We build small indoor transport robots and guided carts, and want one standard drive wheel for all of them: a brushless hub servo wheel, with the motor inside the wheel.
The chassis and the servo driver, with its stop circuit, already exist.

1. Power: 24 V, rated 100 W. Torque of 3 N m continuous and 6 N m peak, for starts and door sills.
2. Speed: 400 rpm at the top, on level floor. That must be at least 2 m/s.
3. Load: 25 kg on each wheel, with the knocks of joints and sills.
4. Position: steps of 0.1 mm or finer at the floor, with no lost motion that the vehicle would notice on reversing.
5. With the power off, a person must be able to push the vehicle. We don't want a holding brake.
6. Driver: three-phase output limited to 16 A. It supplies 5 V and reads three commutation signals, two incremental channels (A and B) and a 10 kilohm thermistor. It cuts back at 125 °C.
7. Mounting: between two metal chassis plates, up to 6 mm thick, with inner faces 71 mm apart. Each has a slot 10.2 mm wide. We fasten with M12 x 1.25 nuts at 20 N m.
8. Size and mass: no more than 120 mm across the tyre, and no more than 1.6 kg.
9. Surroundings: IP54, in rooms up to 40 °C.
10. Service: all wiring leaves at one side and unplugs. A wheel must come off with ordinary hand tools.
11. Volume: 12,000 a year. This is a middle-priced product: cost matters, but not ahead of reliable running.

# The design

**What reaches the wheel**

The speed sets a smallest diameter: 2 m/s at 400 rpm needs 95.5 mm. The wheel well allows 120. I take 107 mm, which gives π × 0.107 × 400 / 60 = 2.24 m/s and leaves room for a motor under thick rubber. At peak torque the wheel pushes with 6 / 0.0535 = 112 N. The floor pushes up with 245 N, and I allow three times that, 735 N, at a sill.

**No gears, and the rotor outside**

A small motor with a 10:1 planetary gear would need only 0.3 N m. But half a degree of backlash is 0.5 mm at a 60 mm tread radius, or five of the required steps, and a hand pushing the vehicle would feel the motor's drag tenfold. So the drive is direct.

The rotor could turn inside or outside the stator. In the full 120 mm, an inner rotor loses about 12 mm of radius to rubber, 4 to a turning shell and 18 to the stator, so its air gap lies at 26 mm. An outer rotor puts it near 40. Torque for a given length goes with the radius squared, so the outer rotor gives about 2.4 times as much. Its steel ring also carries the tyre.

**Six newton metres from 14 amperes**

The stator is 67 mm across and 26 long, with 18 teeth facing 20 magnets. Tooth coils keep the end turns short, and 18 even slots against 20 magnets give 180 small cogging steps a turn instead of a few strong ones; the three wider mouths for the Hall sensors disturb this a little.

Each tooth has 26 turns, and six coils in series make a phase of 156 turns. With an estimated 1.1 T peak in the gap and a winding factor of 0.945, the torque is 1.5 × 2 × 156 × 0.945 × 1.1 × 0.03375 × 0.026 = 0.43 N m for each ampere of peak current. So 3 N m takes 7 A and 6 N m takes 14 A, inside the driver's 16.

The back EMF is 0.052 V/rpm between lines, or 20.8 V at 400 rpm. That leaves 3.2 V, or about 1.5 N m with a hot winding before other losses, enough for cruising but not for full torque at top speed.

The teeth are 4.5 mm wide and carry about 0.7 × 10.6 / 4.5 = 1.65 T, with 0.7 T as the gap's mean field. They are stamped from 0.5 mm M400-50A. At 12,000 a year, a die that also clinches the sheets into a block should pay for itself, which the costing must show.

**Heat and torque leave through the axle**

At 7 A the copper loses 3 × 4.95² × 0.385 = 28 W when cold. The stator stands still inside a turning shell, so its best way out is metal: stack, carrier, axle, chassis plates. The carrier is die-cast A380, turned where it fits. One of its four windows lets the sensor wires through to the near side.

The carrier is pressed on the axle, 0.02 mm tight, and backed by a 4 mm key. At 100 °C the aluminium's growth takes about 0.014 mm of that, so retaining compound holds the seat as well. If the press fit gave way, the key would take 6 / 0.00875 = 686 N on 11.7 mm² of flank, or 59 MPa. The spoke over the keyway is 12 mm wide against 7.4 for the others, since it must lead the fit's hoop force round the keyway.

Folded polyester film lines the slots, and moulded PA6-GF30 insulators cover the stack's ends.

**A ring that does three jobs**

The rim is mild steel, because it closes the magnets' flux. Under the tyre's waist 3 mm of wall remains, carrying about 1.2 T. Beside the waist the wall is 6 mm, enough for the cover screws. It is turned from tube and zinc plated.

The magnets are N45SH, 2 mm thick, running 0.5 mm from the stator. Two moulded combs space them, and a step in the bore stops the set endways.

The tyre is 70 Shore A natural rubber, bonded over the rim. Its tread is part of a sphere, so it scrubs little when the vehicle turns on the spot.

**Axle, bearings and covers**

The plates hold both axle ends. From bearing centre to plate is 11.5 mm, so a 735 N sill shock bends each end with 367 × 0.0115 = 4.2 N m. The far end is bored 6.5 mm for the lead and is the weaker: taken as a plain 10 mm tube, it has a section modulus of about 81 mm³, which gives 52 MPa. The nut at 20 N m pulls with about 8.3 kN on 52 mm², adding 160 MPa. The sum is 212 MPa. About half of the 20 N m also twists the thread, with 10,000 / 162 = 62 MPa. Together that makes about 240 MPa, against a yield of about 300 for C45. Friction at each clamped shoulder holds about 8300 × 0.14 × 0.0068 = 8 N m, and the axle's 10 mm flats in the slots back it up.

Each cover holds a 6902 bearing, which carries 122 N at rest, a small part of its static rating of about 2.2 kN. A wave washer preloads the pair with 23 N, and a picked shim limits the end float to 0.1 mm. The covers are die-cast A380 and centre in the rim on turned spigots. Both are the same part. Drive torque goes from magnets to rim to tyre and bypasses their screws.

**Reading a tenth of a millimetre**

Three Hall latches give the commutation signals, but only 60 steps a turn, or 5.6 mm at the floor. A 512-line encoder gives 0.16 mm, still too coarse. With 1024 lines and both channels' edges counted, a step is 336 / 4096 = 0.082 mm.

The reflective disc sits on an aluminium hub on the near cover, and the reading head faces it from the stator's board across 0.9 mm. The carrier's hub face and board posts are turned 16.2 mm apart, and a 0.1 mm steel shim on each post carries the board. Where the gap measures too wide, a second shim on each post narrows it.

**Twelve conductors and the weather**

The covers turn, so the lead must pass through the axle. Its far end takes one 5.5 mm lead with three phase wires, seven sensor wires and two for the thermistor. They fan out through a cross slot. Epoxy fills the inner 16 mm of the bore and about half of the slot, seals the way in and anchors the lead. Contact seals in the bearings and sealant under the cover flanges shut the rest.

**Putting it together and taking it off**

The tyre is cured on the rim before the magnets go in, so they never see that heat. The lead is potted while the axle is bare. Then the wound stator is pressed on, the phases are soldered and tied down, and the board is screwed on over its shims. The head's depth below the axle's near shoulder, less the disc's height above the near bearing's inner ring, gives the encoder gap; that ring is pushed outward for it, as the preload will push it. The far cover goes on the axle, a press guides the rotor over the stator against the magnets' pull, and the near cover closes it. The lead's plugs come last, because the far cover, washer and nut pass over it.

In the vehicle, three plugs and two 17 mm nuts free the wheel. Bearings are reached by taking off the covers, though their bonded seats make that workshop work, and the far cover only passes the lead once its plugs are off.

**Verdict on each need**


- 3 N m continuous: 7 A by calculation. To be tested.
- 6 N m peak: about 14 A by calculation, so 2 A remain for saturation. To be tested.
- 24 V, 100 W: this means 318 rpm at 3 N m. Back EMF takes 16.5 V and a winding at 120 °C another 6.5 V, 23.0 in all before inductance and driver losses. Tight, and to be tested. Those two must be worked out first, and if the sum passes 24 V, the coils need fewer turns, which takes part of the 2 A left at 6 N m.
- 400 rpm: 20.8 V by calculation, with light load only. To be tested.
- 2 m/s: 2.24 at 400 rpm, and 357 rpm is enough. To be tested with the speed.
- 25 kg: met at rest, with about 207 MPa in the axle against 300. Under the sill shock the axle reaches about 240 MPa by calculation, without any side push. That push must be added to the sum, and knocks are to be tested.
- 0.1 mm steps, no lost motion: the step is met at 0.082 mm, with no gears to add backlash. If the carrier's seat on the axle let go, the key's 0.02 mm of play would be 0.12 mm at the floor. If the stack's bond to the carrier let go, the 0.2 mm of play at the stack's own key would be 0.7 mm. So reversing is to be tested hot. With one shim on each post, the encoder gap may fall between about 0.55 and 0.95 mm. A side push above the 23 N preload can widen it by up to 0.1 more, to 1.05. I assume the head accepts 0.5 to 1.0, which its data sheet must confirm, so that would be too wide. Where the gap measures above 0.85 mm, a second 0.1 mm shim on each post therefore brings it down to between 0.75 and 0.85. No wheel then passes 0.95 under a side push, at the cost of a measurement on each. Reading under side load is to be tested.
- Pushed by hand, no brake: nothing locks the wheel. Its drag is to be tested.
- Driver signals: all are wired, but this stays open until you confirm that the driver's Hall inputs have pull-up resistors. The latches' outputs only pull down, and the board has no resistors. It needs three if the driver has none.
- Mounting: the sizes are met, 71 mm over the washers and 10 mm flats in 10.2 mm slots, and with a 6 mm plate the axle still stands 1.7 mm beyond the nut. On the lead side, 6.8 mm of the nut's height then grips thread that the lead's notch has cut open, so 20 N m there is to be tested.
- 120 mm and 1.6 kg: met, 107 mm and 1.45 kg.
- IP54: to be tested. There is no separate oil seal, so the bearings' seals do that work.
- 40 °C: I estimate 120 °C in the winding at 3 N m, only 5 below the cut-back. To be tested, clamped in metal plates.
- Wiring and hand tools: met, with one lead at the far end, three plugs and two 17 mm nuts.
- 12,000 a year: the dies and moulds suit it. The time for winding 216,000 coils and measuring each encoder gap is still to be worked out.
- Price: not costed. Parts, tooling and labour must be priced before release.

One more weak spot is the metal beside the carrier's keyway. At the tightest fit and −20 °C I estimate 136 MPa there against a yield of 160, with more at the corners. They are drawn sharp, and a rise of 18% there reaches yield, so they need a radius and a calculated stress. Then it needs a test.

design.py (build123d, millimetres) builds the pieces and their assembly, and ends with product, the parts list, where each made piece names the folder of its shop programs. Its other words: bodies: what moves as one, the first standing still; joins: how the copies of a body hold; joints: a tree, each at 0 in the pose drawn; flexible: thin and springy; rolls: how it runs on the floor; cables: drawn only; order: each copy with the way it comes from, and how far; show: about six seconds of the product at work; stands: false if it is held, hung or bolted down; mounted: what a wall, door or bench holds; along: threaded on before the wire is fixed; part_of: the larger machine; in_place: wound, tied or threaded where it sits; carries: the load of its use; yearly: how many are made in a year; spec: the ratings, loads, sizes and flows of such a product; drives: what moves each axis; tools: tool points with their payload. Part 1 of 2:

FILE: design.py
"""4-inch gearless hub servo wheel, double shaft: 24 V, 3 N m rated, 6 N m peak, 400 rpm, 25 kg a wheel.

Every piece is drawn round the axle, which is its z axis. z = 0 is the middle of the tyre; the sensors lie
on the near side (+z), the coil joints and the lead on the far side (-z).
"""

import math

from build123d import *


# Tyre
TYRE_D = 107
TYRE_W = 41
SEAM_W = 0.6  # a fine raised seam runs round the middle of the tread
SEAM_H = 0.15
CROWN_R = TYRE_D / 2 - SEAM_H  # the tread is a zone of a sphere
SHOULDER_R = 1.5
RING_GROOVE_Z = 2.7
RING_GROOVE_W = 1.2
RING_GROOVE_DEPTH = 0.8
CHEVRONS = 22
CHEVRON_W = 2.2
CHEVRON_DEPTH = 1
CHEVRON_KNEE_Z = 12.4
CHEVRON_TIP_Z = 7.6
CHEVRON_SWEEP = 5.4  # from the knee to the tip, round the tyre
CHEVRON_PHASE = 2  # degrees from a screw to a knee
COVER_PLAY = 0.1

# Rim: carries the tyre and closes the magnets' flux
RIM_W = 35
RIM_D = 84
RIM_BORE = 72
RIM_WAIST_D = 78
RIM_WAIST_W = 16
RIM_STOP_BORE = 70.6  # the step that the far comb and the magnets are pushed against
RIM_STOP_W = 0.6
LEAD_IN = 0.5

# Cover screws, ISO 14581 M3 x 8 with a T10 socket
SCREWS = 6
SCREW_CIRCLE = 78
SCREW_D = 3
SCREW_PITCH = 0.5
SCREW_L = 8
SCREW_HEAD_D = 5.5
SCREW_HEAD_EDGE = 0.3
SOCKET_D = 2.8
SOCKET_DEPTH = 1
SCREW_CLEARANCE = 3.4
SCREW_SINK_D = 6.1
RIM_TAP_DEPTH = 6
RIM_DRILL_DEPTH = 7.6

# Bearing 6902-2RS C3; its contact seals shut the axle's way through each cover
BEARING_BORE = 15
BEARING_D = 28
BEARING_W = 7
BEARING_INNER_D = 19.2
BEARING_Z = 20.5  # the face toward the stator

# Cover
COVER_D = 89
DOME_FOOT_D = 71.6
DOME_TOP_D = 65.4
DOME_Z = 28
DOME_R = 3.5
BOSS_D = 34
BOSS_Z = 30
COVER_BORE = 15.6
COVER_WALL = 2.5
SPIGOT_D = RIM_BORE - 0.08  # H8/f7
SPIGOT_L = 2.5
SPIGOT_BORE = 67.6
SEAT_D = BEARING_D - 0.025  # P7, with retaining compound: the outer rings turn, and a cover at 70 C loses 0.015 of its grip
SEAT_RELIEF_D = 25  # only the outer ring bears
SEAT_RELIEF = 0.6
HUB_BORE = 33
HUB_SEAT_D = HUB_BORE - 0.08  # glued, so that the hub doesn't squeeze the bearing
HUB_STOP_D = 37
HUB_STOP_Z = 24.5
CAST_DRAFT = 3

# Ring label, without its lettering
LABEL_D = 33.4
LABEL_BORE = 16
LABEL_T = 0.2

# Axle: M12 x 1.25 ends with flats for a 10.2 chassis slot
AXLE_END = 53.5
AXLE_SHOULDER = 33
THREAD_D = 12
THREAD_PITCH = 1.25
FLATS = 10
TIP_CHAMFER = 0.9
CENTRE_SINK_D = 4.4
CENTRE_D = 2.5
CENTRE_DEPTH = 4
THREAD_RUN_OUT = 1.5 * THREAD_PITCH  # under the washer
JOURNAL_D = BEARING_BORE - 0.01  # g6: the inner rings stand still and slide
CARRIER_BORE = 17.5  # leaves the near bearing a 17 mm shoulder
CARRIER_SEAT_D = CARRIER_BORE + 0.02  # H7/r6 in a reamed bore, with retaining compound
CARRIER_SEAT_Z = 12  # the fit begins here, when 3 mm of the key's flanks lie in the keyway
CARRIER_PILOT_D = CARRIER_BORE - 0.04  # the stator slides and turns here until it finds the key
AXLE_BODY_D = 20
LEAD_BORE = 6.5
LEAD_BORE_END = -12
WIRE_SLOT_W = 7
WIRE_SLOT_Z = (-18, -5.5)
LEAD_NOTCH_W = 6.4  # lets the lead turn aside behind the nut
LEAD_NOTCH_L = 8.5

# Preload, 23 N: wave washer 17 x 24 x 0.25 and a DIN 988 shim 15 x 21, picked in steps of 0.1 to set the end float
WAVE_D = 24
WAVE_BORE = 17.2
WAVE_T = 0.25
WAVE_FREE = 1.3
WAVE_FITTED = 0.9
SHIM_D = 21
SHIM_T = 0.5
END_FLOAT = 0.1
WAVE_SEAT_D = 17
SHIM_Z = -BEARING_Z + SHIM_T
FLOAT_STOP_Z = SHIM_Z + END_FLOAT
AXLE_BODY_Z = SHIM_Z + WAVE_FITTED

# Parallel key DIN 6885 A 4 x 4 x 14: it clocks the stator and backs up its press fit
KEY_W = 4
KEY_L = 14
KEY_Z = 9.5
KEYSEAT_DEPTH = 2.5
KEYWAY_W = KEY_W + 0.02
KEYWAY_DEPTH = 1.8
KEY_ANGLE = 45

# Tab washer and flange nut; a chassis plate up to 6 thick goes between them, with 20 N m on the nut
WASHER_D = 22
WASHER_T = 2.5
WASHER_PLAY = 0.2
TAB_W = 10
TAB_ROOT = 11.5
TAB_ANGLE = 55
TAB_BEND_R = 1.3
TAB_L = 2.5  # it clears the turning cover whichever way round the washer lies
TAB_CORNER_R = 1.3
NUT_AF = 17
NUT_H = 10.3
NUT_FLANGE_D = 23.4
NUT_FLANGE_T = 2
NUT_CONE_H = 1.6

# Stator laminations: 18 teeth for 20 poles
TEETH = 18
STATOR_D = 67
STATOR_BORE = 31
LAMINATION_T = 0.5
LAMINATIONS = 52  # with the end lamination
STACK_Z = LAMINATIONS * LAMINATION_T / 2
TOOTH_W = 4.5
SLOT_FOOT = 18
TOOTH_TIP = 31.6
SLOT_MOUTH = 2
HALL_MOUTH = 4.3
SLOT_CORNER_R = 0.3
STACK_KEY_W = 3
STACK_KEY_H = 0.7
HALF_PITCH = 180 / TEETH
INTERLOCKS = 9  # a half-sheared peg on every second tooth is clinched into the next sheet in the die
INTERLOCK_D = 1.5
INTERLOCK_H = 0.25
INTERLOCK_GRIP = 0.01
INTERLOCK_R = 29

# Slot liners of polyester film, 130 C
LINER_T = 0.2
LINER_BEND_R = 0.2
LINER_LIP = 2.1  # under the tooth's tip
LINER_EAR = 0.6  # beyond each face of the stack
LINER_EAR_X = (18.9, 31.1)

# Stator carrier
CARRIER_D = STATOR_BORE - 0.06  # the stack slides on, and is bonded with a 180 C retaining compound
CARRIER_FLANGE_D = 33
CARRIER_FAR_Z = -STACK_Z - 1.5
CARRIER_NEAR_Z = STACK_Z + LEAD_IN  # the lead-in lies beyond the last lamination
CARRIER_SKIRT_BORE = 27.2  # this, the hub and the spokes are measured at the hub's far end, where the windows are narrowest
CARRIER_HUB_D = 21.6
CARRIER_HUB_Z = 1  # this face and the posts' tops are turned: they set the encoder's gap
SPOKES = 4
SPOKE_W = 7.4
KEY_SPOKE_W = 12  # it leads the press fit's hoop force round the keyway
RIB_BORE = 24.6
WINDOW_R = 0.7
CORE_DRAFT = 2
POST_D = 4.6
POST_FOOT = 0.4
POST_CIRCLE = 25
POST_ANGLES = [KEY_ANGLE + 360 * k / SPOKES for k in range(1, SPOKES)]  # the spoke that holds both keys has no screw
STACK_GROOVE_W = STACK_KEY_W + 0.2
STACK_GROOVE_DEPTH = STACK_KEY_H + 0.2

# End insulators
INSULATOR_BORE = 34
INSULATOR_RING_D = 37.4
INSULATOR_RING_H = 2.6
CROWN_H = 1.2
CROWN_CORNER_R = 0.8
LIP_FROM = TOOTH_TIP
LIP_T = 1
LIP_W = 6.4
LIP_H = 3.8
PEG_D = 38.4
PEG_L = 2
PEG_PLAY = 0.05  # inside the liner
TIE_GROOVE_W = 1.5
TIE_GROOVE_DEPTH = 0.4
MOULD_DRAFT = 0.7

# Coils: 26 turns in three nested layers, 0.25 clear of their neighbours; six in series make a phase of 0.39 ohm
# They give 0.43 N m for each ampere of peak current: 3 N m at 7 A with 28 W of loss when cold, and 6 N m at 14 A
COPPER_D = 0.8
WIRE_D = 0.85  # over the enamel, IEC 60317 grade 1, 180 C
NESTING = WIRE_D * math.sqrt(3) / 2  # from layer to layer in the slots; over the ends the layers cross
WIRE_BED = TOOTH_W + 2 * LINER_T + 0.04
COIL_FROM = 19.5
COIL_LEGS = (27, 18, 7)  # straight runs through the slots, in each layer
COIL_BED_Z = STACK_Z + CROWN_H
PHASE_TEETH = {"U": 6, "V": 9, "W": 12}  # the tooth at which each phase begins

# Links between the coils: in glass sleeving, side by side on the far coil heads, tied down and varnished
LINK_D = 1.4
LINK_SLOPE = 0.25  # they rise outward with the layers
STAR_R = 29.1
TIES = 6
TIE_W = 1.25
TIE_T = 0.3

# Magnets, spaced over their whole length by a comb from each end
POLES = 20
AIR_GAP = 0.5
MAGNET_SPAN = 16.2
GLUE_GAP = 0.03
COMB_T = 1.2
COMB_D = RIM_BORE - 0.2
COMB_BORE = 68.4
FINGER_W = 1
FINGER_L = 12.5
FINGER_DRAFT = 0.55
RIM_STOP_Z = -STACK_Z - COMB_T

# Hall board: one ring for the latches, the encoder head and the lead's socket, on ISO 7045 M2 x 6 screws
BOARD_Z = STACK_Z + LIP_H + LAMINATION_T  # on the posts alone, clear of a stack that is one sheet too high
BOARD_T = 1
BOARD_BORE = 18.6
BOARD_RING_D = 47
BOARD_D = 65
HALL_LOBE = 140  # degrees
SOCKET_LOBE = 56  # degrees
BOARD_CORNER_R = 1
BOARD_SLOT_X = (-25.2, -19)  # the plug and its wires come up through it
BOARD_SLOT_W = 9.4
BOARD_SCREW_D = 2
BOARD_SCREW_PITCH = 0.4
BOARD_SCREW_L = 6
BOARD_HOLE = 2.2
BOARD_SHIM_D = 4
BOARD_SHIM_T = 0.1  # one on each post, and a second where the encoder's gap measures above 0.85
POST_Z = BOARD_Z - BOARD_SHIM_T
POST_TAP_DEPTH = 6
POST_DRILL_DEPTH = 7.3

# Socket and plug of the seven sensor wires; the mouth faces the axle
SENSOR_PINS = ("HW", "HV", "HU", "GND", "A", "B", "+5V")
SENSOR_PITCH = 1
SENSOR_SOCKET = (4.25, 9, 2.9)
SENSOR_SOCKET_X = -26.2
SENSOR_PLUG = (3.2, 7.6, 1.9)  # the part that enters
SENSOR_PLUG_GRIP = (1.4, 8.6, 2.5)
SENSOR_KEY = (0.7, 0.4)
SENSOR_LOCK = 0.04  # the plug is so much higher than the socket's mouth

# Hall latches SS41F in a flat TO-92, 120 electrical degrees apart
HALL_ANGLES = (-60, 0, 60)
HALL_BODY = (1.5, 4.1, 3)
HALL_R = 32.7
HALL_PIN_R = 31.3
HALL_PIN_PITCH = 1.27
HALL_PIN = 0.4
HALL_HOLE = 0.7

# Reflective encoder, 1024 lines at 225 an inch; the 125 C head lies inside the ring of coil heads
TRACK_R = 18.4
HEAD_ANGLE = 270
HEAD_BODY = (4, 4, 1.05)
ENCODER_GAP = 0.9
DISC_D = 42
DISC_BORE = 34
DISC_T = 0.2
DISC_Z = BOARD_Z + BOARD_T + HEAD_BODY[2] + ENCODER_GAP
HUB_D = 44
HUB_PILOT_D = DISC_D + 2 * GLUE_GAP
HUB_PILOT_L = 0.5
HUB_PLATE_T = 1.8

# Thermistor, lead and plugs
THERMISTOR_BODY = (4, 3, 1.4)
THERMISTOR_R = 25.4  # on the second layer
THERMISTOR_TOOTH = 3
LEAD_D = 5.5
PHASE_WIRE_D = 1.6
PHASE_WIRE_Z = STACK_Z + INSULATOR_RING_H + PHASE_WIRE_D / 2  # on the far insulator's ring
SIGNAL_WIRE_D = 0.8
SLEEVE_WALL = 0.4  # it slides into the axle with the lead
SLEEVE_Z = -28
SLEEVE_BEND = 45  # degrees
JACKET_Z = -24
POTTING_Z = -12  # resin fills the axle's bore and slot from the sleeve to here
LEAD_BEND_Z = -44
LEAD_BEND_R = 18
LEAD_END = (-61, 72)
BREAKOUT_L = 26
PLUG_SIZES = {"Power": (3, 1, 6.2, 24), "Signal": (4, 2, 3, 14), "Thermistor": (2, 1, 2.5, 12)}  # ways across, rows, pitch, length

AXLE_TURN = 8
WHEEL_TURN = 4.3
NUT_TURN = 8

ON_FLOOR = (Align.CENTER, Align.CENTER, Align.MIN)
HANGING = (Align.CENTER, Align.CENTER, Align.MAX)


def polar(radius, degrees):
    return radius * math.cos(math.radians(degrees)), radius * math.sin(math.radians(degrees))


def turned(x, y, degrees):
    c, s = polar(1, degrees)
    return x * c - y * s, x * s + y * c


def lean(height, degrees):
    return height * math.tan(math.radians(degrees))


def corners(sketch, *points):
    """The vertices of a half section that lie at these radii and heights."""
    return [sketch.vertices().sort_by_distance((r, z, 0))[0] for r, z in points]


def drilled(d, depth):
    """A blind hole down from z = 0, with the drill's point."""
    with BuildPart() as hole:
        with BuildSketch(Plane.XZ):
            Polygon((0, 0), (0, -depth - lean(d / 2, 31)), (d / 2, -depth), (d / 2, 0), align=None)
        revolve(axis=Axis.Z)
    return hole.part


def tapped(d, pitch, tap_depth, drill_depth):
    with BuildPart() as hole:
        add(drilled(d - pitch, drill_depth))
        Cylinder(d / 2, tap_depth, align=HANGING)
    return hole.part


def sector(bore, d, span):
    """Part of a ring, centred on +x."""
    with BuildSketch() as ring:
        Circle(d / 2)
        Circle(bore / 2, mode=Mode.SUBTRACT)
        Polygon((0, 0), polar(d, -span / 2), (d, 0), polar(d, span / 2), align=None, mode=Mode.INTERSECT)
    return ring.sketch


def make_tyre():
    side, seat = TYRE_W / 2, COVER_D / 2 + COVER_PLAY
    shoulder = math.sqrt(CROWN_R**2 - side**2)
    with BuildPart() as chevron:
        with BuildSketch(Plane.YZ.offset(COVER_D / 2)):
            with BuildLine():
                Polyline((-CHEVRON_SWEEP, CHEVRON_TIP_Z), (0, CHEVRON_KNEE_Z), (0, side + CHEVRON_W))
                offset(amount=CHEVRON_W / 2)
            make_face()
        extrude(amount=CROWN_R - COVER_D / 2 + CHEVRON_DEPTH)
        Sphere(CROWN_R - CHEVRON_DEPTH, rotation=(0, 0, 180), mode=Mode.SUBTRACT)
        mirror(about=Plane.XY)
    with BuildPart() as tyre:
        with BuildSketch(Plane.XZ) as section:
            with BuildLine():
                half = [(RIM_WAIST_D / 2, RIM_WAIST_W / 2), (RIM_D / 2, RIM_WAIST_W / 2), (RIM_D / 2, RIM_W / 2), (seat, RIM_W / 2), (seat, side), (shoulder, side)]
                Polyline(*[(r, -z) for r, z in half[::-1]], *half)
                ThreePointArc((shoulder, side), (CROWN_R, 0), (shoulder, -side))
            make_face()
            fillet(corners(section, (shoulder, side), (shoulder, -side)), SHOULDER_R)
            fillet(corners(section, (seat, side), (seat, -side)), LEAD_IN)
            with Locations((CROWN_R, RING_GROOVE_Z), (CROWN_R, -RING_GROOVE_Z)):
                SlotOverall(2 * RING_GROOVE_DEPTH, RING_GROOVE_W, mode=Mode.SUBTRACT)
            Polygon((CROWN_R - SEAM_H, -SEAM_W), (TYRE_D / 2, -SEAM_W / 4), (TYRE_D / 2, SEAM_W / 4), (CROWN_R - SEAM_H, SEAM_W), align=None)
        revolve(axis=Axis.Z)
        with PolarLocations(0, CHEVRONS, CHEVRON_PHASE):
            add(chevron.part, mode=Mode.SUBTRACT)
    return tyre.part


def make_rim():
    with BuildPart() as rim:
        Cylinder(RIM_D / 2, RIM_W)
        Cylinder(RIM_BORE / 2, RIM_W, mode=Mode.SUBTRACT)
        chamfer(rim.edges().filter_by(GeomType.CIRCLE).group_by(SortBy.RADIUS)[0], LEAD_IN)
        with BuildSketch(Plane.XY.offset(RIM_STOP_Z)):
            Circle(RIM_BORE / 2)
            Circle(RIM_STOP_BORE / 2, mode=Mode.SUBTRACT)
        extrude(amount=-RIM_STOP_W)
        with BuildSketch():  # the waist keys the tyre
            Circle(RIM_D / 2)
            Circle(RIM_WAIST_D / 2, mode=Mode.SUBTRACT)
        extrude(amount=RIM_WAIST_W / 2, both=True, mode=Mode.SUBTRACT)
        hole = tapped(SCREW_D, SCREW_PITCH, RIM_TAP_DEPTH, RIM_DRILL_DEPTH)
        with Locations(Pos(0, 0, RIM_W / 2), Rot(180, 0, 0) * Pos(0, 0, RIM_W / 2)):
            with PolarLocations(SCREW_CIRCLE / 2, SCREWS):
                add(hole, mode=Mode.SUBTRACT)
    return rim.part


def make_magnet():
    with BuildPart() as magnet:
        extrude(sector(STATOR_D + 2 * AIR_GAP, RIM_BORE - 2 * GLUE_GAP, MAGNET_SPAN), STACK_Z, both=True)
    return magnet.part


def make_magnet_comb():
    outside = COMB_D / 2
    with BuildPart() as comb:
        Cylinder(outside, COMB_T, align=HANGING)
        Cylinder(COMB_BORE / 2, COMB_T, align=HANGING, mode=Mode.SUBTRACT)
        with BuildSketch():
            with PolarLocations((outside + COMB_BORE / 2) / 2, POLES, 180 / POLES):
                Rectangle(outside - COMB_BORE / 2 - 2 * COVER_PLAY, FINGER_W)
        extrude(amount=FINGER_L, taper=FINGER_DRAFT)
    return comb.part


def cover_outside():
    """The cast skin from the flange's edge to the boss, as radius, height and the radius of each corner."""
    face, boss = TYRE_W / 2, BOSS_Z - DOME_Z
    return [(COVER_D / 2, RIM_W / 2, 0), (COVER_D / 2 - lean(face - RIM_W / 2, CAST_DRAFT), face, 0.5), (DOME_FOOT_D / 2, face, 0.5),
            (DOME_TOP_D / 2, DOME_Z, DOME_R), (BOSS_D / 2 + lean(boss, CAST_DRAFT), DOME_Z, 0.5), (BOSS_D / 2, BOSS_Z, 0.3)]


def cover_inside():
    """The cast hollow from the hub's stop to the spigot's end."""
    floor, end, knee = DOME_Z - COVER_WALL, RIM_W / 2 - SPIGOT_L, TYRE_W / 2 - 1
    return [(HUB_STOP_D / 2, HUB_STOP_Z, 0), (HUB_STOP_D / 2 + 1, floor, 1), (DOME_TOP_D / 2 - 1.7, floor, 1.5),
            (SPIGOT_BORE / 2 - lean(knee - end, CAST_DRAFT), knee, 2), (SPIGOT_BORE / 2, end, 0)]


def half_section(points):
    """A face in the xz plane through corners given as radius, height and corner radius."""
    with BuildSketch(Plane.XZ) as section:
        Polygon(*[p[:2] for p in points], align=None)
        for r, z, radius in points:
            if radius:
                fillet(corners(section, (r, z)), radius)
    return section.sketch


def cover_hole(depth):
    """A screw's countersink and hole down from z = 0, both cast on one drafted pin."""
    throat = SCREW_CLEARANCE / 2 + lean(TYRE_W / 2 - RIM_W / 2 - depth, CAST_DRAFT)
    with BuildPart() as hole:
        Cone(throat, throat + lean(depth, CAST_DRAFT), depth, align=HANGING)
        Cone(0, SCREW_SINK_D / 2, SCREW_SINK_D / 2, align=HANGING)
    return hole.part


def make_cover():
    seat_floor, end = BEARING_Z + BEARING_W, RIM_W / 2 - SPIGOT_L
    bores = [(COVER_BORE / 2, BOSS_Z), (COVER_BORE / 2, seat_floor + SEAT_RELIEF), (SEAT_RELIEF_D / 2, seat_floor + SEAT_RELIEF),
             (SEAT_RELIEF_D / 2, seat_floor), (SEAT_D / 2, seat_floor), (SEAT_D / 2, BEARING_Z + LEAD_IN), (SEAT_D / 2 + LEAD_IN, BEARING_Z)]
    hub_seat = [(HUB_SEAT_D / 2 - LEAD_IN, BEARING_Z), (HUB_SEAT_D / 2, BEARING_Z + LEAD_IN), (HUB_SEAT_D / 2, HUB_STOP_Z)]
    spigot = [(SPIGOT_D / 2 - LEAD_IN, end), (SPIGOT_D / 2, end + LEAD_IN), (SPIGOT_D / 2, RIM_W / 2)]
    with BuildPart() as cover:
        revolve(half_section(cover_outside() + [(*p, 0) for p in bores + hub_seat] + cover_inside() + [(*p, 0) for p in spigot]), Axis.Z)
        hole = cover_hole(TYRE_W / 2 - end)
        with Locations((0, 0, TYRE_W / 2)):
            with PolarLocations(SCREW_CIRCLE / 2, SCREWS):
                add(hole, mode=Mode.SUBTRACT)
    return cover.part


def make_cover_screw():
    cone = SCREW_HEAD_EDGE + (SCREW_HEAD_D - SCREW_D) / 2
    with BuildPart() as screw:
        with BuildSketch(Plane.XZ):
            Polygon((0, 0), (0, -SCREW_L), (SCREW_D / 2 - 0.3, -SCREW_L), (SCREW_D / 2, 0.3 - SCREW_L), (SCREW_D / 2, -cone),
                    (SCREW_HEAD_D / 2, -SCREW_HEAD_EDGE), (SCREW_HEAD_D / 2, 0), align=None)
        revolve(axis=Axis.Z)
        with BuildSketch():  # six lobes
            Circle(SOCKET_D / 2)
            with PolarLocations(0.53 * SOCKET_D, 6):
                Circle(0.17 * SOCKET_D, mode=Mode.SUBTRACT)
        extrude(amount=-SOCKET_DEPTH, mode=Mode.SUBTRACT)
    return screw.part


def ring(d, bore, height):
    with BuildPart() as plain:
        Cylinder(d / 2, height, align=ON_FLOOR)
        Cylinder(bore / 2, height, align=ON_FLOOR, mode=Mode.SUBTRACT)
    return plain.part


def make_label():
    return ring(LABEL_D, LABEL_BORE, LABEL_T)


def make_bearing_inner_ring():
    with BuildPart() as inner:
        add(ring(BEARING_INNER_D, BEARING_BORE, BEARING_W))
        chamfer(inner.edges().filter_by(GeomType.CIRCLE).group_by(SortBy.RADIUS)[0], 0.3)
    return inner.part


def make_bearing_outer_ring():
    """With its balls and both seals, which lie 0.3 below the ring's faces."""
    with BuildPart() as outer:
        add(ring(BEARING_D, SEAT_RELIEF_D - 1, BEARING_W))
        chamfer(outer.edges().filter_by(GeomType.CIRCLE).group_by(SortBy.RADIUS)[-1], 0.3)
        with Locations((0, 0, 0.3)):
            add(ring(SEAT_RELIEF_D - 1, BEARING_INNER_D + 0.1, BEARING_W - 0.6))
    return outer.part


def make_wave_washer():
    """At its free height."""
    wave = (WAVE_FREE - WAVE_T) / 2
    edges = [Edge.make_spline([(*polar(d / 2, a), wave + polar(wave, 3 * a)[0]) for a in range(0, 360, 10)], periodic=True) for d in (WAVE_BORE, WAVE_D)]
    with BuildPart() as washer:
        extrude(Face.make_surface_from_curves(*edges), amount=WAVE_T, dir=(0, 0, 1))
    return washer.part


def make_shim():
    return ring(SHIM_D, BEARING_BORE + 0.06, SHIM_T)


def axle_end():
    """Radius and distance from the middle, from a tip in to the journal."""
    return [(THREAD_D / 2 - TIP_CHAMFER, AXLE_END), (THREAD_D / 2, AXLE_END - TIP_CHAMFER), (THREAD_D / 2, AXLE_SHOULDER),
            (JOURNAL_D / 2 - 0.3, AXLE_SHOULDER), (JOURNAL_D / 2, AXLE_SHOULDER - 0.3)]


def make_axle():
    middle = [(JOURNAL_D / 2, BEARING_Z), (CARRIER_PILOT_D / 2 - 0.3, BEARING_Z), (CARRIER_PILOT_D / 2, BEARING_Z - 1),
              (CARRIER_PILOT_D / 2, CARRIER_SEAT_Z + LEAD_IN), (CARRIER_SEAT_D / 2, CARRIER_SEAT_Z), (CARRIER_SEAT_D / 2, CARRIER_HUB_Z),
              (AXLE_BODY_D / 2, CARRIER_HUB_Z), (AXLE_BODY_D / 2, AXLE_BODY_Z), (WAVE_SEAT_D / 2, AXLE_BODY_Z), (WAVE_SEAT_D / 2, FLOAT_STOP_Z), (JOURNAL_D / 2, FLOAT_STOP_Z)]
    with BuildPart() as axle:
        with BuildSketch(Plane.XZ):
            Polygon((0, AXLE_END), *axle_end(), *middle, *[(r, -z) for r, z in axle_end()[::-1]], (0, -AXLE_END), align=None)
        revolve(axis=Axis.Z)
        with Locations((0, 0, AXLE_END)):
            add(drilled(CENTRE_D, CENTRE_DEPTH), mode=Mode.SUBTRACT)
            Cone(0, CENTRE_SINK_D / 2, lean(CENTRE_SINK_D / 2, 60), align=HANGING, mode=Mode.SUBTRACT)
        with Locations(Pos(0, 0, -AXLE_END) * Rot(180, 0, 0)):
            add(drilled(LEAD_BORE, AXLE_END + LEAD_BORE_END), mode=Mode.SUBTRACT)
            Cone(0, LEAD_BORE / 2 + LEAD_IN, lean(LEAD_BORE / 2 + LEAD_IN, 60), align=HANGING, mode=Mode.SUBTRACT)
        with GridLocations(0, FLATS + THREAD_D, 1, 2):
            with Locations((0, 0, (AXLE_END + AXLE_SHOULDER) / 2), (0, 0, -(AXLE_END + AXLE_SHOULDER) / 2)):
                Box(THREAD_D, THREAD_D, AXLE_END - AXLE_SHOULDER, mode=Mode.SUBTRACT)
        with BuildSketch(Plane.YZ):
            with Locations((0, sum(WIRE_SLOT_Z) / 2)):
                SlotOverall(WIRE_SLOT_Z[1] - WIRE_SLOT_Z[0], WIRE_SLOT_W, rotation=90)
        extrude(amount=AXLE_BODY_D, both=True, mode=Mode.SUBTRACT)
        with BuildSketch(Plane.XZ):
            with Locations((0, -AXLE_END)):
                SlotOverall(2 * LEAD_NOTCH_L, LEAD_NOTCH_W, rotation=90)
        extrude(amount=-THREAD_D, mode=Mode.SUBTRACT)
        with BuildSketch(Plane.YZ.rotated((0, 0, KEY_ANGLE)).offset(CARRIER_BORE / 2 - KEYSEAT_DEPTH)):
            with Locations((0, KEY_Z)):
                SlotOverall(KEY_L, KEY_W, rotation=90)
        extrude(amount=KEY_W, mode=Mode.SUBTRACT)
    return axle.part


def make_key():
    with BuildPart() as key:
        with BuildSketch():
            SlotOverall(KEY_L, KEY_W)
        extrude(amount=KEY_W)
        chamfer(key.faces().sort_by(Axis.Z)[0].edges() + key.faces().sort_by(Axis.Z)[-1].edges(), 0.2)
    return key.part


def flatted_hole():
    with BuildSketch() as hole:
        Circle((THREAD_D + WASHER_PLAY) / 2)
        Rectangle(2 * THREAD_D, FLATS + WASHER_PLAY, mode=Mode.INTERSECT)
    return hole.sketch


def make_tab_washer():
    across = Plane.YZ.offset(TAB_ROOT)
    with BuildPart() as washer:
        with BuildSketch() as plan:
            Circle(WASHER_D / 2)
            Rectangle(TAB_ROOT, TAB_W, align=(Align.MIN, Align.CENTER))
            fillet(plan.vertices().filter_by_position(Axis.X, 0, WASHER_D / 2), WASHER_T / 2)
            add(flatted_hole(), mode=Mode.SUBTRACT)
        extrude(amount=WASHER_T)
        with BuildSketch(across):
            Rectangle(TAB_W, WASHER_T, align=(Align.CENTER, Align.MIN))
        revolve(axis=Axis((TAB_ROOT, 0, WASHER_T + TAB_BEND_R), (0, -1, 0)), revolution_arc=TAB_ANGLE)
        extrude(washer.faces().filter_by(GeomType.PLANE).sort_by(Axis.X)[-1], TAB_L)
        tip = washer.faces().filter_by(GeomType.PLANE).sort_by(Axis.Z)[-1]
        fillet(tip.edges().sort_by(SortBy.LENGTH)[:2], TAB_CORNER_R)
    return washer.part


def make_flange_nut():
    with BuildPart() as nut:  # without the serrations under its flange
        with BuildSketch():
            RegularPolygon(NUT_AF / 2, 6, major_radius=False)
        extrude(amount=NUT_H)
        Cone(0.49 * NUT_AF + lean(NUT_H, 60), 0.49 * NUT_AF, NUT_H, align=ON_FLOOR, mode=Mode.INTERSECT)
        Cylinder(NUT_FLANGE_D / 2, NUT_FLANGE_T, align=ON_FLOOR)
        with Locations((0, 0, NUT_FLANGE_T)):
            Cone(NUT_FLANGE_D / 2, 0.49 * NUT_AF, NUT_CONE_H, align=ON_FLOOR)
        Cylinder(THREAD_D / 2, NUT_H, align=ON_FLOOR, mode=Mode.SUBTRACT)
        chamfer(nut.edges().filter_by(GeomType.CIRCLE).group_by(SortBy.RADIUS)[0], LEAD_IN)
        chamfer(nut.faces().sort_by(Axis.Z)[0].outer_wire().edges(), LEAD_IN)
    return nut.part


def carrier_windows(mouth):
    """The four windows that the wires pass, widening from the hub's far end to a mouth on either side."""
    spokes = [(KEY_ANGLE, KEY_SPOKE_W), *[(angle, SPOKE_W) for angle in POST_ANGLES]]
    with BuildPart() as windows:
        for before, after in zip(spokes, spokes[1:] + spokes[:1]):
            for z in (CARRIER_HUB_Z, mouth):
                draft = lean(abs(z - CARRIER_HUB_Z), CORE_DRAFT)
                with BuildSketch(Plane.XY.offset(z)) as section:
                    add(sector(CARRIER_HUB_D - 2 * draft, CARRIER_SKIRT_BORE + 2 * draft, 360 / SPOKES), rotation=before[0] + 180 / SPOKES)
                    for angle, width in (before, after):
                        Rectangle(STATOR_D, width - 2 * draft, rotation=angle, mode=Mode.SUBTRACT)
                    fillet(section.vertices(), WINDOW_R)
            loft(ruled=True)
    return windows.part


def carrier_room(mouth=CARRIER_FAR_Z):
    """The hollow of the ribbed skirt."""
    with BuildPart() as room:
        with Locations((0, 0, mouth)):
            Cone(*[RIB_BORE / 2 - lean(z - CARRIER_FAR_Z, CORE_DRAFT) for z in (mouth, CARRIER_HUB_Z)], CARRIER_HUB_Z - mouth, align=ON_FLOOR)
        add(carrier_windows(mouth))
    return room.part


def post_places():
    return [polar(POST_CIRCLE / 2, angle) for angle in POST_ANGLES]


def carrier_posts(top=POST_Z):
    with BuildPart() as posts:
        with Locations((0, 0, CARRIER_NEAR_Z)):
            with Locations(*post_places()):
                Cone(POST_D / 2, POST_D / 2 - lean(top - CARRIER_NEAR_Z, CAST_DRAFT), top - CARRIER_NEAR_Z, align=ON_FLOOR)
                Cone(POST_D / 2 + POST_FOOT, POST_D / 2 - POST_FOOT, 2 * POST_FOOT, align=ON_FLOOR)
    return posts.part


def make_stator_carrier():
    far, near, bore, seat = CARRIER_FAR_Z, CARRIER_NEAR_Z, CARRIER_BORE / 2, CARRIER_D / 2
    with BuildPart() as carrier:
        with BuildSketch(Plane.XZ):
            Polygon((bore + LEAD_IN, far), (CARRIER_FLANGE_D / 2, far), (CARRIER_FLANGE_D / 2, -STACK_Z), (seat, -STACK_Z), (seat, near - 0.3), (seat - 0.3, near),
                    (bore, near), (bore, CARRIER_HUB_Z + LEAD_IN), (bore + LEAD_IN, CARRIER_HUB_Z), align=None)
        revolve(axis=Axis.Z)
        add(carrier_room(), mode=Mode.SUBTRACT)
        add(carrier_windows(near), mode=Mode.SUBTRACT)
        add(carrier_posts())
        with Locations((0, 0, POST_Z)):
            with Locations(*post_places()):
                add(tapped(BOARD_SCREW_D, BOARD_SCREW_PITCH, POST_TAP_DEPTH, POST_DRILL_DEPTH), mode=Mode.SUBTRACT)
        with Locations(Rot(0, 0, KEY_ANGLE)):
            Box(bore + KEYWAY_DEPTH, KEYWAY_W, 2 * BOARD_Z, align=(Align.MIN, Align.CENTER, Align.CENTER), mode=Mode.SUBTRACT)
        with PolarLocations(STATOR_BORE / 2 - STACK_GROOVE_DEPTH, 1, KEY_ANGLE):
            Box(CARRIER_FLANGE_D, STACK_GROOVE_W, 2 * BOARD_Z, align=(Align.MIN, Align.CENTER, Align.CENTER), mode=Mode.SUBTRACT)
    return carrier.part


def slot_outline(mouth):
    """The corners of the slot that is centred on +x, with their radii; it runs out past the stator's edge."""
    foot = (SLOT_FOOT, lean(SLOT_FOOT, HALF_PITCH) - TOOTH_W / 2 / math.cos(math.radians(HALF_PITCH)))
    under_tip = turned(TOOTH_TIP, -TOOTH_W / 2, HALF_PITCH)
    throat = (under_tip[0] + lean(under_tip[1] - mouth / 2, HALF_PITCH), mouth / 2)
    side = [(*foot, SLOT_CORNER_R), (*under_tip, SLOT_CORNER_R), (*throat, SLOT_CORNER_R), (STATOR_D / 2 + 1, mouth / 2, 0)]
    return [(x, -y, r) for x, y, r in side] + side[::-1]


def slot_mouths():
    """The angle of each slot and the width of its mouth; three are wide, for the Hall sensors."""
    angles = [2 * HALF_PITCH * k - 180 for k in range(TEETH)]
    return [(a, HALL_MOUTH if a in HALL_ANGLES else SLOT_MOUTH) for a in angles]


def lamination_plan():
    with BuildSketch() as plan:
        Circle(STATOR_D / 2)
        Circle(STATOR_BORE / 2, mode=Mode.SUBTRACT)
        with PolarLocations(STATOR_BORE / 2, 1, KEY_ANGLE):
            Rectangle(2 * STACK_KEY_H, STACK_KEY_W)
        for angle, mouth in slot_mouths():
            with BuildSketch(mode=Mode.PRIVATE) as slot:
                Polygon(*[p[:2] for p in slot_outline(mouth)], align=None)
                fillet(slot.vertices().filter_by_position(Axis.X, 0, STATOR_D / 2), SLOT_CORNER_R)
            add(slot.sketch, rotation=angle, mode=Mode.SUBTRACT)
    return plan.sketch


def make_lamination():
    with BuildPart() as lamination:
        extrude(lamination_plan(), LAMINATION_T)
        with PolarLocations(INTERLOCK_R, INTERLOCKS, HALF_PITCH):
            Cylinder((INTERLOCK_D + INTERLOCK_GRIP) / 2, LAMINATION_T + INTERLOCK_H, align=ON_FLOOR)
            Cylinder(INTERLOCK_D / 2, INTERLOCK_H, align=ON_FLOOR, mode=Mode.SUBTRACT)
    return lamination.part


def make_end_lamination():
    """Pierced where the others have their pegs: it parts one stack from the next in the die, and leaves a flat face."""
    with BuildPart() as lamination:
        extrude(lamination_plan(), LAMINATION_T)
        with PolarLocations(INTERLOCK_R, INTERLOCKS, HALF_PITCH):
            Cylinder(INTERLOCK_D / 2, LAMINATION_T, align=ON_FLOOR, mode=Mode.SUBTRACT)
    return lamination.part


def liner_outline(inset):
    """The corners of a liner's face that lies so far from the steel, from one lip round the slot's foot to the other."""
    flank = TOOTH_W / 2 + inset
    foot = (SLOT_FOOT + inset, lean(SLOT_FOOT + inset, HALF_PITCH) - flank / math.cos(math.radians(HALF_PITCH)))
    side = [foot, turned(TOOTH_TIP - inset, -flank, HALF_PITCH), turned(TOOTH_TIP - inset, -TOOTH_W / 2 - LINER_LIP, HALF_PITCH)]
    return [(x, -y) for x, y in side[::-1]] + side


def make_slot_liner():
    """It covers the foot, both flanks and both tips of the slot on +x, and its ears cover the teeth's edges."""
    with BuildPart() as liner:
        with BuildSketch():
            with BuildLine():
                outer, inner = liner_outline(0), liner_outline(LINER_T)
                FilletPolyline(*outer, radius=LINER_BEND_R + LINER_T)
                FilletPolyline(*inner, radius=LINER_BEND_R)
                Line(outer[0], inner[0])
                Line(outer[-1], inner[-1])
            make_face()
        extrude(amount=STACK_Z, both=True)
        with BuildSketch():
            with Locations(*[Rot(0, 0, side * HALF_PITCH) * Pos(sum(LINER_EAR_X) / 2, -side * (TOOTH_W + LINER_T) / 2) for side in (1, -1)]):
                Rectangle(LINER_EAR_X[1] - LINER_EAR_X[0], LINER_T)
        extrude(amount=STACK_Z + LINER_EAR, both=True)
    return liner.part


def tie_grooves():
    """A lacing tape passes under a coil head in one of these."""
    with BuildPart() as grooves:
        with PolarLocations((INSULATOR_BORE + STATOR_D) / 4 - 0.5, TEETH, HALF_PITCH):
            Box((STATOR_D - INSULATOR_BORE) / 2, TIE_GROOVE_W, TIE_GROOVE_DEPTH, align=ON_FLOOR)
    return grooves.part


def make_end_insulator():
    with BuildPart() as arm:
        with BuildSketch(Plane.YZ.offset(INSULATOR_BORE / 2 + 1)) as crown:
            Rectangle(TOOTH_W, CROWN_H, align=(Align.CENTER, Align.MIN))
            fillet(crown.vertices().group_by(Axis.Y)[-1], CROWN_CORNER_R)
        extrude(amount=LIP_FROM + LIP_T / 2 - INSULATOR_BORE / 2 - 1)
        with BuildSketch():  # the lip keeps the turns out of the air gap
            with Locations((LIP_FROM + LIP_T / 2, 0)):
                Rectangle(LIP_T, LIP_W)
        extrude(amount=LIP_H, taper=MOULD_DRAFT)
    with BuildPart() as insulator:
        with BuildSketch(Plane.XZ):
            draft = lean(INSULATOR_RING_H, MOULD_DRAFT)
            Polygon((INSULATOR_BORE / 2, 0), (INSULATOR_RING_D / 2, 0), (INSULATOR_RING_D / 2 - draft, INSULATOR_RING_H), (INSULATOR_BORE / 2 + draft, INSULATOR_RING_H), align=None)
        revolve(axis=Axis.Z)
        with PolarLocations(0, TEETH, HALF_PITCH):
            add(arm.part)
        add(tie_grooves(), mode=Mode.SUBTRACT)
        with BuildSketch(mode=Mode.PRIVATE) as peg:  # the pegs hold the liners in the slots' feet, and centre each crown on its tooth
            Polygon(*liner_outline(LINER_T + PEG_PLAY), align=None)
            fillet(peg.vertices().group_by(Axis.X)[0], LINER_BEND_R)
        with BuildSketch():
            with PolarLocations(0, TEETH):
                add(peg.sketch)
            Circle(PEG_D / 2, mode=Mode.INTERSECT)
        extrude(amount=-PEG_L)
    return insulator.part


def coil_runs():
    """Each straight run of the wire beside the tooth on +x, as x, y and its layer: outward, back, and outward again where the slot is widest."""
    first, second, third = COIL_LEGS
    steps = [(k, 0) for k in range(first)] + [(first, 1)] + [(first - 1 - k, 1) for k in range(1, second)] + [(first - 1 - third + k, 2) for k in range(third)]
    return [(COIL_FROM + step * WIRE_D / 2, -(-1) ** k * ((WIRE_BED + WIRE_D) / 2 + layer * NESTING), layer) for k, (step, layer) in enumerate(steps)]


def link_z(radius):
    """The middle of a link that lies on the far coil heads."""
    return -COIL_BED_Z - LINK_D / 2 - min(WIRE_D + LINK_SLOPE * (radius - COIL_FROM), len(COIL_LEGS) * WIRE_D)


def coil_crossings():
    """Each pass of the wire over an end of the tooth, near and far in turn: the runs that it joins, its height and the radius of its corners."""
    runs, crossings = coil_runs(), []
    for k, ((x, y, layer), (next_x, next_y, next_layer)) in enumerate(zip(runs, runs[1:])):
        over = next_layer if next_x - x > 2 * WIRE_D else layer  # the wire slants over the second layer to begin the third
        radius = CROWN_CORNER_R + WIRE_D / 2 + (layer * NESTING if layer == next_layer else 0)
        crossings.append((Vector(x, y), Vector(next_x, next_y), (-1) ** k * (COIL_BED_Z + (over + 0.5) * WIRE_D), radius))
    return crossings


def coil_corner(run, other, top, radius):
    """The four poles of the quarter turn from a run to the crossing; in a close-wound layer it takes half of the lead."""
    lead = Vector((other.X - run.X) / 2, 0) if abs(other.X - run.X) < 2 * WIRE_D else Vector()
    across, up = (other - run - 2 * lead).normalized() * radius, Vector(0, 0, math.copysign(radius, top))
    knee = run + Vector(0, 0, top)
    return [knee - up, knee - 0.45 * up, knee + lead + 0.45 * across, knee + lead + across]


def make_coil():
    """Both tails stand out on the far side."""
    start, finish = [Vector(x, y, link_z(x)) for x, y, _ in (coil_runs()[0], coil_runs()[-1])]
    with BuildPart() as coil:  # with less than its full enamel, so that the turns stay apart
        with BuildLine() as way:
            behind = start
            for run, other, top, radius in coil_crossings():
                for corner in (coil_corner(run, other, top, radius), coil_corner(other, run, top, radius)[::-1]):
                    Line(behind, corner[0])
                    behind = Bezier(*corner) @ 1
            Line(behind, finish)
        with BuildSketch(Plane(start)):
            Circle((COPPER_D + WIRE_D) / 4)
        sweep(path=way.line)
    return coil.part


def make_lacing_tie():
    """A loop round the far head of the coil on +x, its insulator and the wires that cross it."""
    inner, outer, under = INSULATOR_BORE / 2, LIP_FROM + LIP_T, -STACK_Z - TIE_GROOVE_DEPTH
    top = link_z(outer) - LINK_D / 2
    with BuildPart() as tie:  # without its knot
        with BuildSketch(Plane.XZ) as loop:
            Polygon((inner - TIE_T / 6, under), (inner - TIE_T / 6, -PHASE_WIRE_Z - PHASE_WIRE_D / 2), (THERMISTOR_R + 1, top), (LIP_FROM, top), (outer, -STACK_Z - LIP_H), (outer, under), align=None)
            inside = loop.face()
            offset(amount=TIE_T)
            add(inside, mode=Mode.SUBTRACT)
        extrude(amount=TIE_W / 2, both=True)
    return tie.part


def hall_pins():
    """Where each sensor's supply, ground and output pass the board; its marked face looks at the magnets."""
    return [[turned(HALL_PIN_R, k * HALL_PIN_PITCH, a) for k in (1, 0, -1)] for a in HALL_ANGLES]


def make_hall_board():
    """Its lobes leave the coil heads between them open to the air."""
    with BuildPart() as board:
        with BuildSketch() as plan:
            Circle(BOARD_RING_D / 2)
            add(sector(BOARD_BORE, BOARD_D, HALL_LOBE))
            add(sector(BOARD_BORE, BOARD_D, SOCKET_LOBE), rotation=180)
            fillet([v for v in plan.vertices() if abs(v.Y) > 1], BOARD_CORNER_R)
            Circle(BOARD_BORE / 2, mode=Mode.SUBTRACT)
            with Locations((sum(BOARD_SLOT_X) / 2, 0)):
                RectangleRounded(BOARD_SLOT_X[1] - BOARD_SLOT_X[0], BOARD_SLOT_W, BOARD_CORNER_R, mode=Mode.SUBTRACT)
            with Locations(*post_places()):
                Circle(BOARD_HOLE / 2, mode=Mode.SUBTRACT)
            with Locations(*[pin for sensor in hall_pins() for pin in sensor]):
                Circle(HALL_HOLE / 2, mode=Mode.SUBTRACT)
        extrude(amount=BOARD_T)
    return board.part


def sensor_pin_y(name):
    return ((len(SENSOR_PINS) - 1) / 2 - SENSOR_PINS.index(name)) * SENSOR_PITCH


def sensor_plug_nose(height):
    """It runs from x = 0 toward -x, with a rib along one upper edge as its key."""
    length, width, _ = SENSOR_PLUG
    with BuildPart() as nose:
        with BuildSketch(Plane.YZ):
            Rectangle(width, height)
            with Locations((width / 2, height / 2)):
                Rectangle(SENSOR_KEY[1], SENSOR_KEY[0], align=(Align.MIN, Align.MAX))
        extrude(amount=-length)
    return nose.part


def make_sensor_socket():
    with BuildPart() as socket:  # without its pins
        Box(*SENSOR_SOCKET, align=(Align.MAX, Align.CENTER, Align.CENTER))
        add(sensor_plug_nose(SENSOR_PLUG[2] - SENSOR_LOCK), mode=Mode.SUBTRACT)
    return socket.part


def make_sensor_plug():
    with BuildPart() as plug:
        Box(*SENSOR_PLUG_GRIP, align=(Align.MIN, Align.CENTER, Align.CENTER))
        add(sensor_plug_nose(SENSOR_PLUG[2]))
        chamfer(plug.faces().sort_by(Axis.X)[0].edges(), 0.15)
    return plug.part


def make_hall_sensor():
    """Its leads are cranked in to the board."""
    top, crank = STACK_Z - 0.3, HALL_R - HALL_PIN_R
    way = [(HALL_R, top), (HALL_R, BOARD_Z - 0.4 - crank), (HALL_PIN_R, BOARD_Z - 0.4), (HALL_PIN_R, BOARD_Z + BOARD_T + 0.8)]
    with BuildPart() as sensor:
        with Locations((HALL_R, 0, top)):
            Box(*HALL_BODY, align=HANGING)
        chamfer(sensor.edges().filter_by(Axis.Z).group_by(Axis.X)[-1], 0.6)
        with BuildSketch(*[Plane.XZ.offset(k * HALL_PIN_PITCH) for k in (-1, 0, 1)]):
            Polygon(*[(r + HALL_PIN / 2, z) for r, z in way], *[(r - HALL_PIN / 2, z) for r, z in way[::-1]], align=None)
        extrude(amount=HALL_PIN / 2, both=True)
    return sensor.part


def make_encoder_head():
    with BuildPart() as head:  # lamp and detector lie under its clear top
        Box(*HEAD_BODY, align=ON_FLOOR)
        chamfer(head.faces().sort_by(Axis.Z)[-1].edges(), 0.1)
    return head.part


def make_encoder_hub():
    """Its lip centres the disc."""
    face = DISC_Z + DISC_T
    bore, pilot, stop, lip, back = HUB_BORE / 2, HUB_PILOT_D / 2, HUB_STOP_D / 2, face - HUB_PILOT_L, face + HUB_PLATE_T
    with BuildPart() as hub:
        with BuildSketch(Plane.XZ):
            Polygon((bore, face), (pilot, face), (pilot, lip + 0.2), (pilot + 0.2, lip), (HUB_D / 2, lip), (HUB_D / 2, back),
                    (stop, back), (stop, HUB_STOP_Z), (bore + LEAD_IN, HUB_STOP_Z), (bore, HUB_STOP_Z - LEAD_IN), align=None)
        revolve(axis=Axis.Z)
    return hub.part


def make_encoder_disc():
    return ring(DISC_D, DISC_BORE, DISC_T)

def make_board_shim():
    return ring(BOARD_SHIM_D, BOARD_HOLE, BOARD_SHIM_T)


def make_board_screw():
    with BuildPart() as screw:
        Cylinder(BOARD_SCREW_D, 0.8 * BOARD_SCREW_D, align=ON_FLOOR)
        fillet(screw.edges().sort_by(Axis.Z)[-1], 0.4 * BOARD_SCREW_D)
        Cylinder(BOARD_SCREW_D / 2, BOARD_SCREW_L, align=HANGING)
        with BuildSketch(Plane.XY.offset(0.8 * BOARD_SCREW_D)):
            Rectangle(BOARD_SCREW_D, BOARD_SCREW_D / 4)
            Rectangle(BOARD_SCREW_D / 4, BOARD_SCREW_D)
        extrude(amount=-BOARD_SCREW_D / 2, mode=Mode.SUBTRACT)
    return screw.part


def make_thermistor():
    with BuildPart() as bead:
        Box(*THERMISTOR_BODY, align=HANGING)
        fillet(bead.edges().group_by(Axis.Z)[0], 0.5)
    return bead.part


def make_lead_sleeve():
    """It follows the lead out over the edges of the notch, and dams the potting."""
    with BuildPart() as sleeve:
        with BuildSketch(Plane.XY.offset(SLEEVE_Z)):
            Circle(LEAD_D / 2 + SLEEVE_WALL)
            Circle(LEAD_D / 2, mode=Mode.SUBTRACT)
        extrude(amount=LEAD_BEND_Z - SLEEVE_Z)
        revolve(sleeve.faces().sort_by(Axis.Z)[0], Axis((0, LEAD_BEND_R, LEAD_BEND_Z), (1, 0, 0)), SLEEVE_BEND)
    return sleeve.part


def make_lead_potting():
    """It seals the axle's bore and anchors the jacket and every conductor; its head in the slot takes a pull on the lead."""
    with BuildPart() as potting:  # the conductors that it is poured round are left in it
        with BuildSketch(Plane.YZ):
            with Locations((0, sum(WIRE_SLOT_Z) / 2)):
                SlotOverall(WIRE_SLOT_Z[1] - WIRE_SLOT_Z[0], WIRE_SLOT_W, rotation=90)
        extrude(amount=AXLE_BODY_D, both=True)
        with Locations((0, 0, SLEEVE_Z)):
            Cylinder(AXLE_BODY_D / 2, POTTING_Z - SLEEVE_Z, align=ON_FLOOR, mode=Mode.INTERSECT)
            Cylinder(LEAD_BORE / 2, POTTING_Z - SLEEVE_Z, align=ON_FLOOR)
            Cylinder(LEAD_D / 2, JACKET_Z - SLEEVE_Z, align=ON_FLOOR, mode=Mode.SUBTRACT)
    return potting.part


def plug_housing(kind):
    """A crimp housing that lies on z = 0: wires enter at x = 0, and a latch on top keys it."""
    ways, rows, pitch, length = PLUG_SIZES[kind]
    high = rows * pitch + 1.2
    with BuildPart() as plug:
        Box(length, ways * pitch + 1.2, high, align=(Align.MIN, Align.CENTER, Align.MIN))
        with BuildSketch(Plane.XZ):
            Polygon((0.3 * length, high), (0.9 * length, high), (0.6 * length, high + 1.6), (0.3 * length, high + 1.6), align=None)
        extrude(amount=pitch / 2, both=True)
        with BuildSketch(Plane.YZ.offset(length)):
            with Locations((0, high / 2)):
                with GridLocations(pitch, pitch, ways, rows):
                    Rectangle(0.7 * pitch, 0.7 * pitch)
        extrude(amount=-length / 2, mode=Mode.SUBTRACT)
    return plug.part


def make_power_plug():
    return plug_housing("Power")


def make_signal_plug():
    return plug_housing("Signal")


def make_thermistor_plug():
    return plug_housing("Thermistor")


AXIS = Location((0, 0, TYRE_D / 2), (0, 90, 0))
FIXED = AXIS * Rot(0, 0, AXLE_TURN)
WHEEL = AXIS * Rot(0, 0, WHEEL_TURN)
SIDES = (Rot(0, 0, 0), Rot(180, 0, 0))  # near, far
THERMISTOR_ANGLE = (2 * THERMISTOR_TOOTH + 1) * HALF_PITCH
THERMISTOR_Z = -COIL_BED_Z - 2 * WIRE_D
SENSOR_PLUG_Z = BOARD_Z + BOARD_T + SENSOR_SOCKET[2] / 2
PLUG_PLACES = {kind: Location((LEAD_END[0] + aside, LEAD_END[1] + BREAKOUT_L, 0), (0, 0, 90)) for kind, aside in (("Power", -17), ("Signal", 2), ("Thermistor", 14))}

if __name__ == "__main__":
    cover, cover_screw, magnet, lamination, insulator, coil = make_cover(), make_cover_screw(), make_magnet(), make_lamination(), make_end_insulator(), make_coil()
    inner_ring, outer_ring, hall_sensor, board_screw = make_bearing_inner_ring(), make_bearing_outer_ring(), make_hall_sensor(), make_board_screw()
    board_shim = make_board_shim()
    tab_washer, nut, liner, tie, comb = make_tab_washer(), make_flange_nut(), make_slot_liner(), make_lacing_tie(), make_magnet_comb()
    assembly = Compound(children=[
        FIXED * make_axle(),  # Axle-1
        FIXED * Rot(0, 0, KEY_ANGLE) * Pos(CARRIER_BORE / 2 - KEYSEAT_DEPTH, 0, KEY_Z) * Rot(0, 90, 0) * make_key(),  # Key-1
        FIXED * make_stator_carrier(),  # Stator carrier-1
        *[FIXED * Pos(0, 0, k * LAMINATION_T - STACK_Z) * lamination for k in range(LAMINATIONS - 1)],  # Lamination
        FIXED * Pos(0, 0, STACK_Z - LAMINATION_T) * make_end_lamination(),  # End lamination-1
        *[FIXED * slot * liner for slot in PolarLocations(0, TEETH)],  # Slot liner
        *[FIXED * side * Pos(0, 0, STACK_Z) * insulator for side in SIDES],  # End insulator
        *[FIXED * Rot(0, 0, (2 * k + 1) * HALF_PITCH) * coil for k in range(TEETH)],  # Coil
        *[FIXED * tooth * tie for tooth in PolarLocations(0, TIES, 3 * HALF_PITCH)],  # Lacing tie
        *[FIXED * Pos(*post, POST_Z) * board_shim for post in post_places()],  # Board shim
        FIXED * Pos(0, 0, BOARD_Z) * make_hall_board(),  # Hall board-1
        *[FIXED * Rot(0, 0, a) * hall_sensor for a in HALL_ANGLES],  # Hall sensor
        FIXED * Pos(*polar(TRACK_R, HEAD_ANGLE), BOARD_Z + BOARD_T) * make_encoder_head(),  # Encoder head-1
        FIXED * Pos(SENSOR_SOCKET_X, 0, SENSOR_PLUG_Z) * make_sensor_socket(),  # Sensor socket-1
        FIXED * Pos(SENSOR_SOCKET_X, 0, SENSOR_PLUG_Z) * make_sensor_plug(),  # Sensor plug-1
        *[FIXED * Pos(*post, BOARD_Z + BOARD_T) * board_screw for post in post_places()],  # Board screw
        FIXED * Rot(0, 0, THERMISTOR_ANGLE) * Pos(THERMISTOR_R, 0, THERMISTOR_Z) * make_thermistor(),  # Thermistor-1
        FIXED * make_lead_sleeve(),  # Lead sleeve-1
        FIXED * make_lead_potting(),  # Lead potting-1
        FIXED * Pos(0, 0, SHIM_Z + (WAVE_FITTED - WAVE_FREE) / 2) * make_wave_washer(),  # Wave washer-1
        FIXED * Pos(0, 0, -BEARING_Z) * make_shim(),  # Shim-1
        *[FIXED * side * Pos(0, 0, BEARING_Z) * inner_ring for side in SIDES],  # Bearing inner ring
        *[FIXED * side * Pos(0, 0, AXLE_SHOULDER) * tab_washer for side in SIDES],  # Tab washer
        *[FIXED * side * Pos(0, 0, AXLE_SHOULDER + WASHER_T) * Rot(0, 0, NUT_TURN) * nut for side in SIDES],  # Flange nut
        PLUG_PLACES["Power"] * make_power_plug(),  # Power plug-1
        PLUG_PLACES["Signal"] * make_signal_plug(),  # Signal plug-1
        PLUG_PLACES["Thermistor"] * make_thermistor_plug(),  # Thermistor plug-1
        WHEEL * make_rim(),  # Rim-1
        WHEEL * make_tyre(),  # Tyre-1
        *[WHEEL * side * Pos(0, 0, -STACK_Z) * comb for side in SIDES],  # Magnet comb
        *[WHEEL * pole * magnet for pole in PolarLocations(0, POLES)],  # Magnet
        *[WHEEL * side * cover for side in SIDES],  # Cover
        *[WHEEL * side * Pos(0, 0, BEARING_Z) * outer_ring for side in SIDES],  # Bearing outer ring
        WHEEL * make_encoder_hub(),  # Encoder hub-1
        WHEEL * Pos(0, 0, DISC_Z) * make_encoder_disc(),  # Encoder disc-1
        WHEEL * Pos(0, 0, BOSS_Z) * make_label(),  # Label-1
        *[WHEEL * side * Pos(0, 0, TYRE_W / 2) * hole * cover_screw for side in SIDES for hole in PolarLocations(SCREW_CIRCLE / 2, SCREWS)],  # Cover screw
    ])


def copies(piece, count):
    return [f"{piece}-{k + 1}" for k in range(count)]


def thread(male, d, pitch, start, end):
    return {"male": male, "d": d, "pitch": pitch, "from": start, "to": end}


def on_axle(x, y, z, way):
    """A point of a wire and its heading, given round the axle."""
    place = (FIXED * Pos(x, y, z)).position
    return ["axle", list(place), list(((FIXED * Pos(x, y, z) * Pos(*way)).position - place).normalized())]


def round_axle(radius, degrees, z, outward=0, onward=0, along=0):
    return on_axle(*polar(radius, degrees), z, (*turned(outward, onward, degrees), along))


def wire(d, colour, *through):
    return {"d": d, "finish": f"{colour} plastic", "through": list(through)}


def coil_tail(tooth, end):
    """Radius and angle of a coil's start (0) or finish (-1)."""
    x, y, _ = coil_runs()[end]
    return math.hypot(x, y), (2 * tooth + 1) * HALF_PITCH + math.degrees(math.atan2(y, x))


def link(*way):
    """Sleeved winding wire that lies on the far coil heads, through places given as radius and angle."""
    points = []
    for (r0, a0), (r1, a1) in zip(way, way[1:]):
        parts = math.ceil((a1 - a0) / (2 * HALF_PITCH))
        for k in range(bool(points), parts + 1):
            radius = r0 + (r1 - r0) * k / parts
            points.append(round_axle(radius, a0 + (a1 - a0) * k / parts, link_z(radius), (r1 - r0) / math.radians(a1 - a0) / radius, 1))
    return wire(LINK_D, "white", *points)


def winding():
    """Each phase takes three neighbouring coils, the middle one reversed, then the three opposite; the phases' ends meet in a star. No link crosses another."""
    start, finish, links = 0, -1, []
    for tooth in PHASE_TEETH.values():
        for first in (tooth, tooth + TEETH // 2):
            links += [link(coil_tail(first, finish), coil_tail(first + 1, finish)), link(coil_tail(first + 1, start), coil_tail(first + 2, start))]
        links.append(link(coil_tail(tooth + 2, finish), coil_tail(tooth + TEETH // 2, start)))
    star = [coil_tail(tooth + TEETH // 2 + 2, finish) for tooth in PHASE_TEETH.values()]
    return links + [link(a, (STAR_R, a[1] + 1.5 * HALF_PITCH), (STAR_R, b[1] - 1.5 * HALF_PITCH), b) for a, b in zip(star, star[1:])]
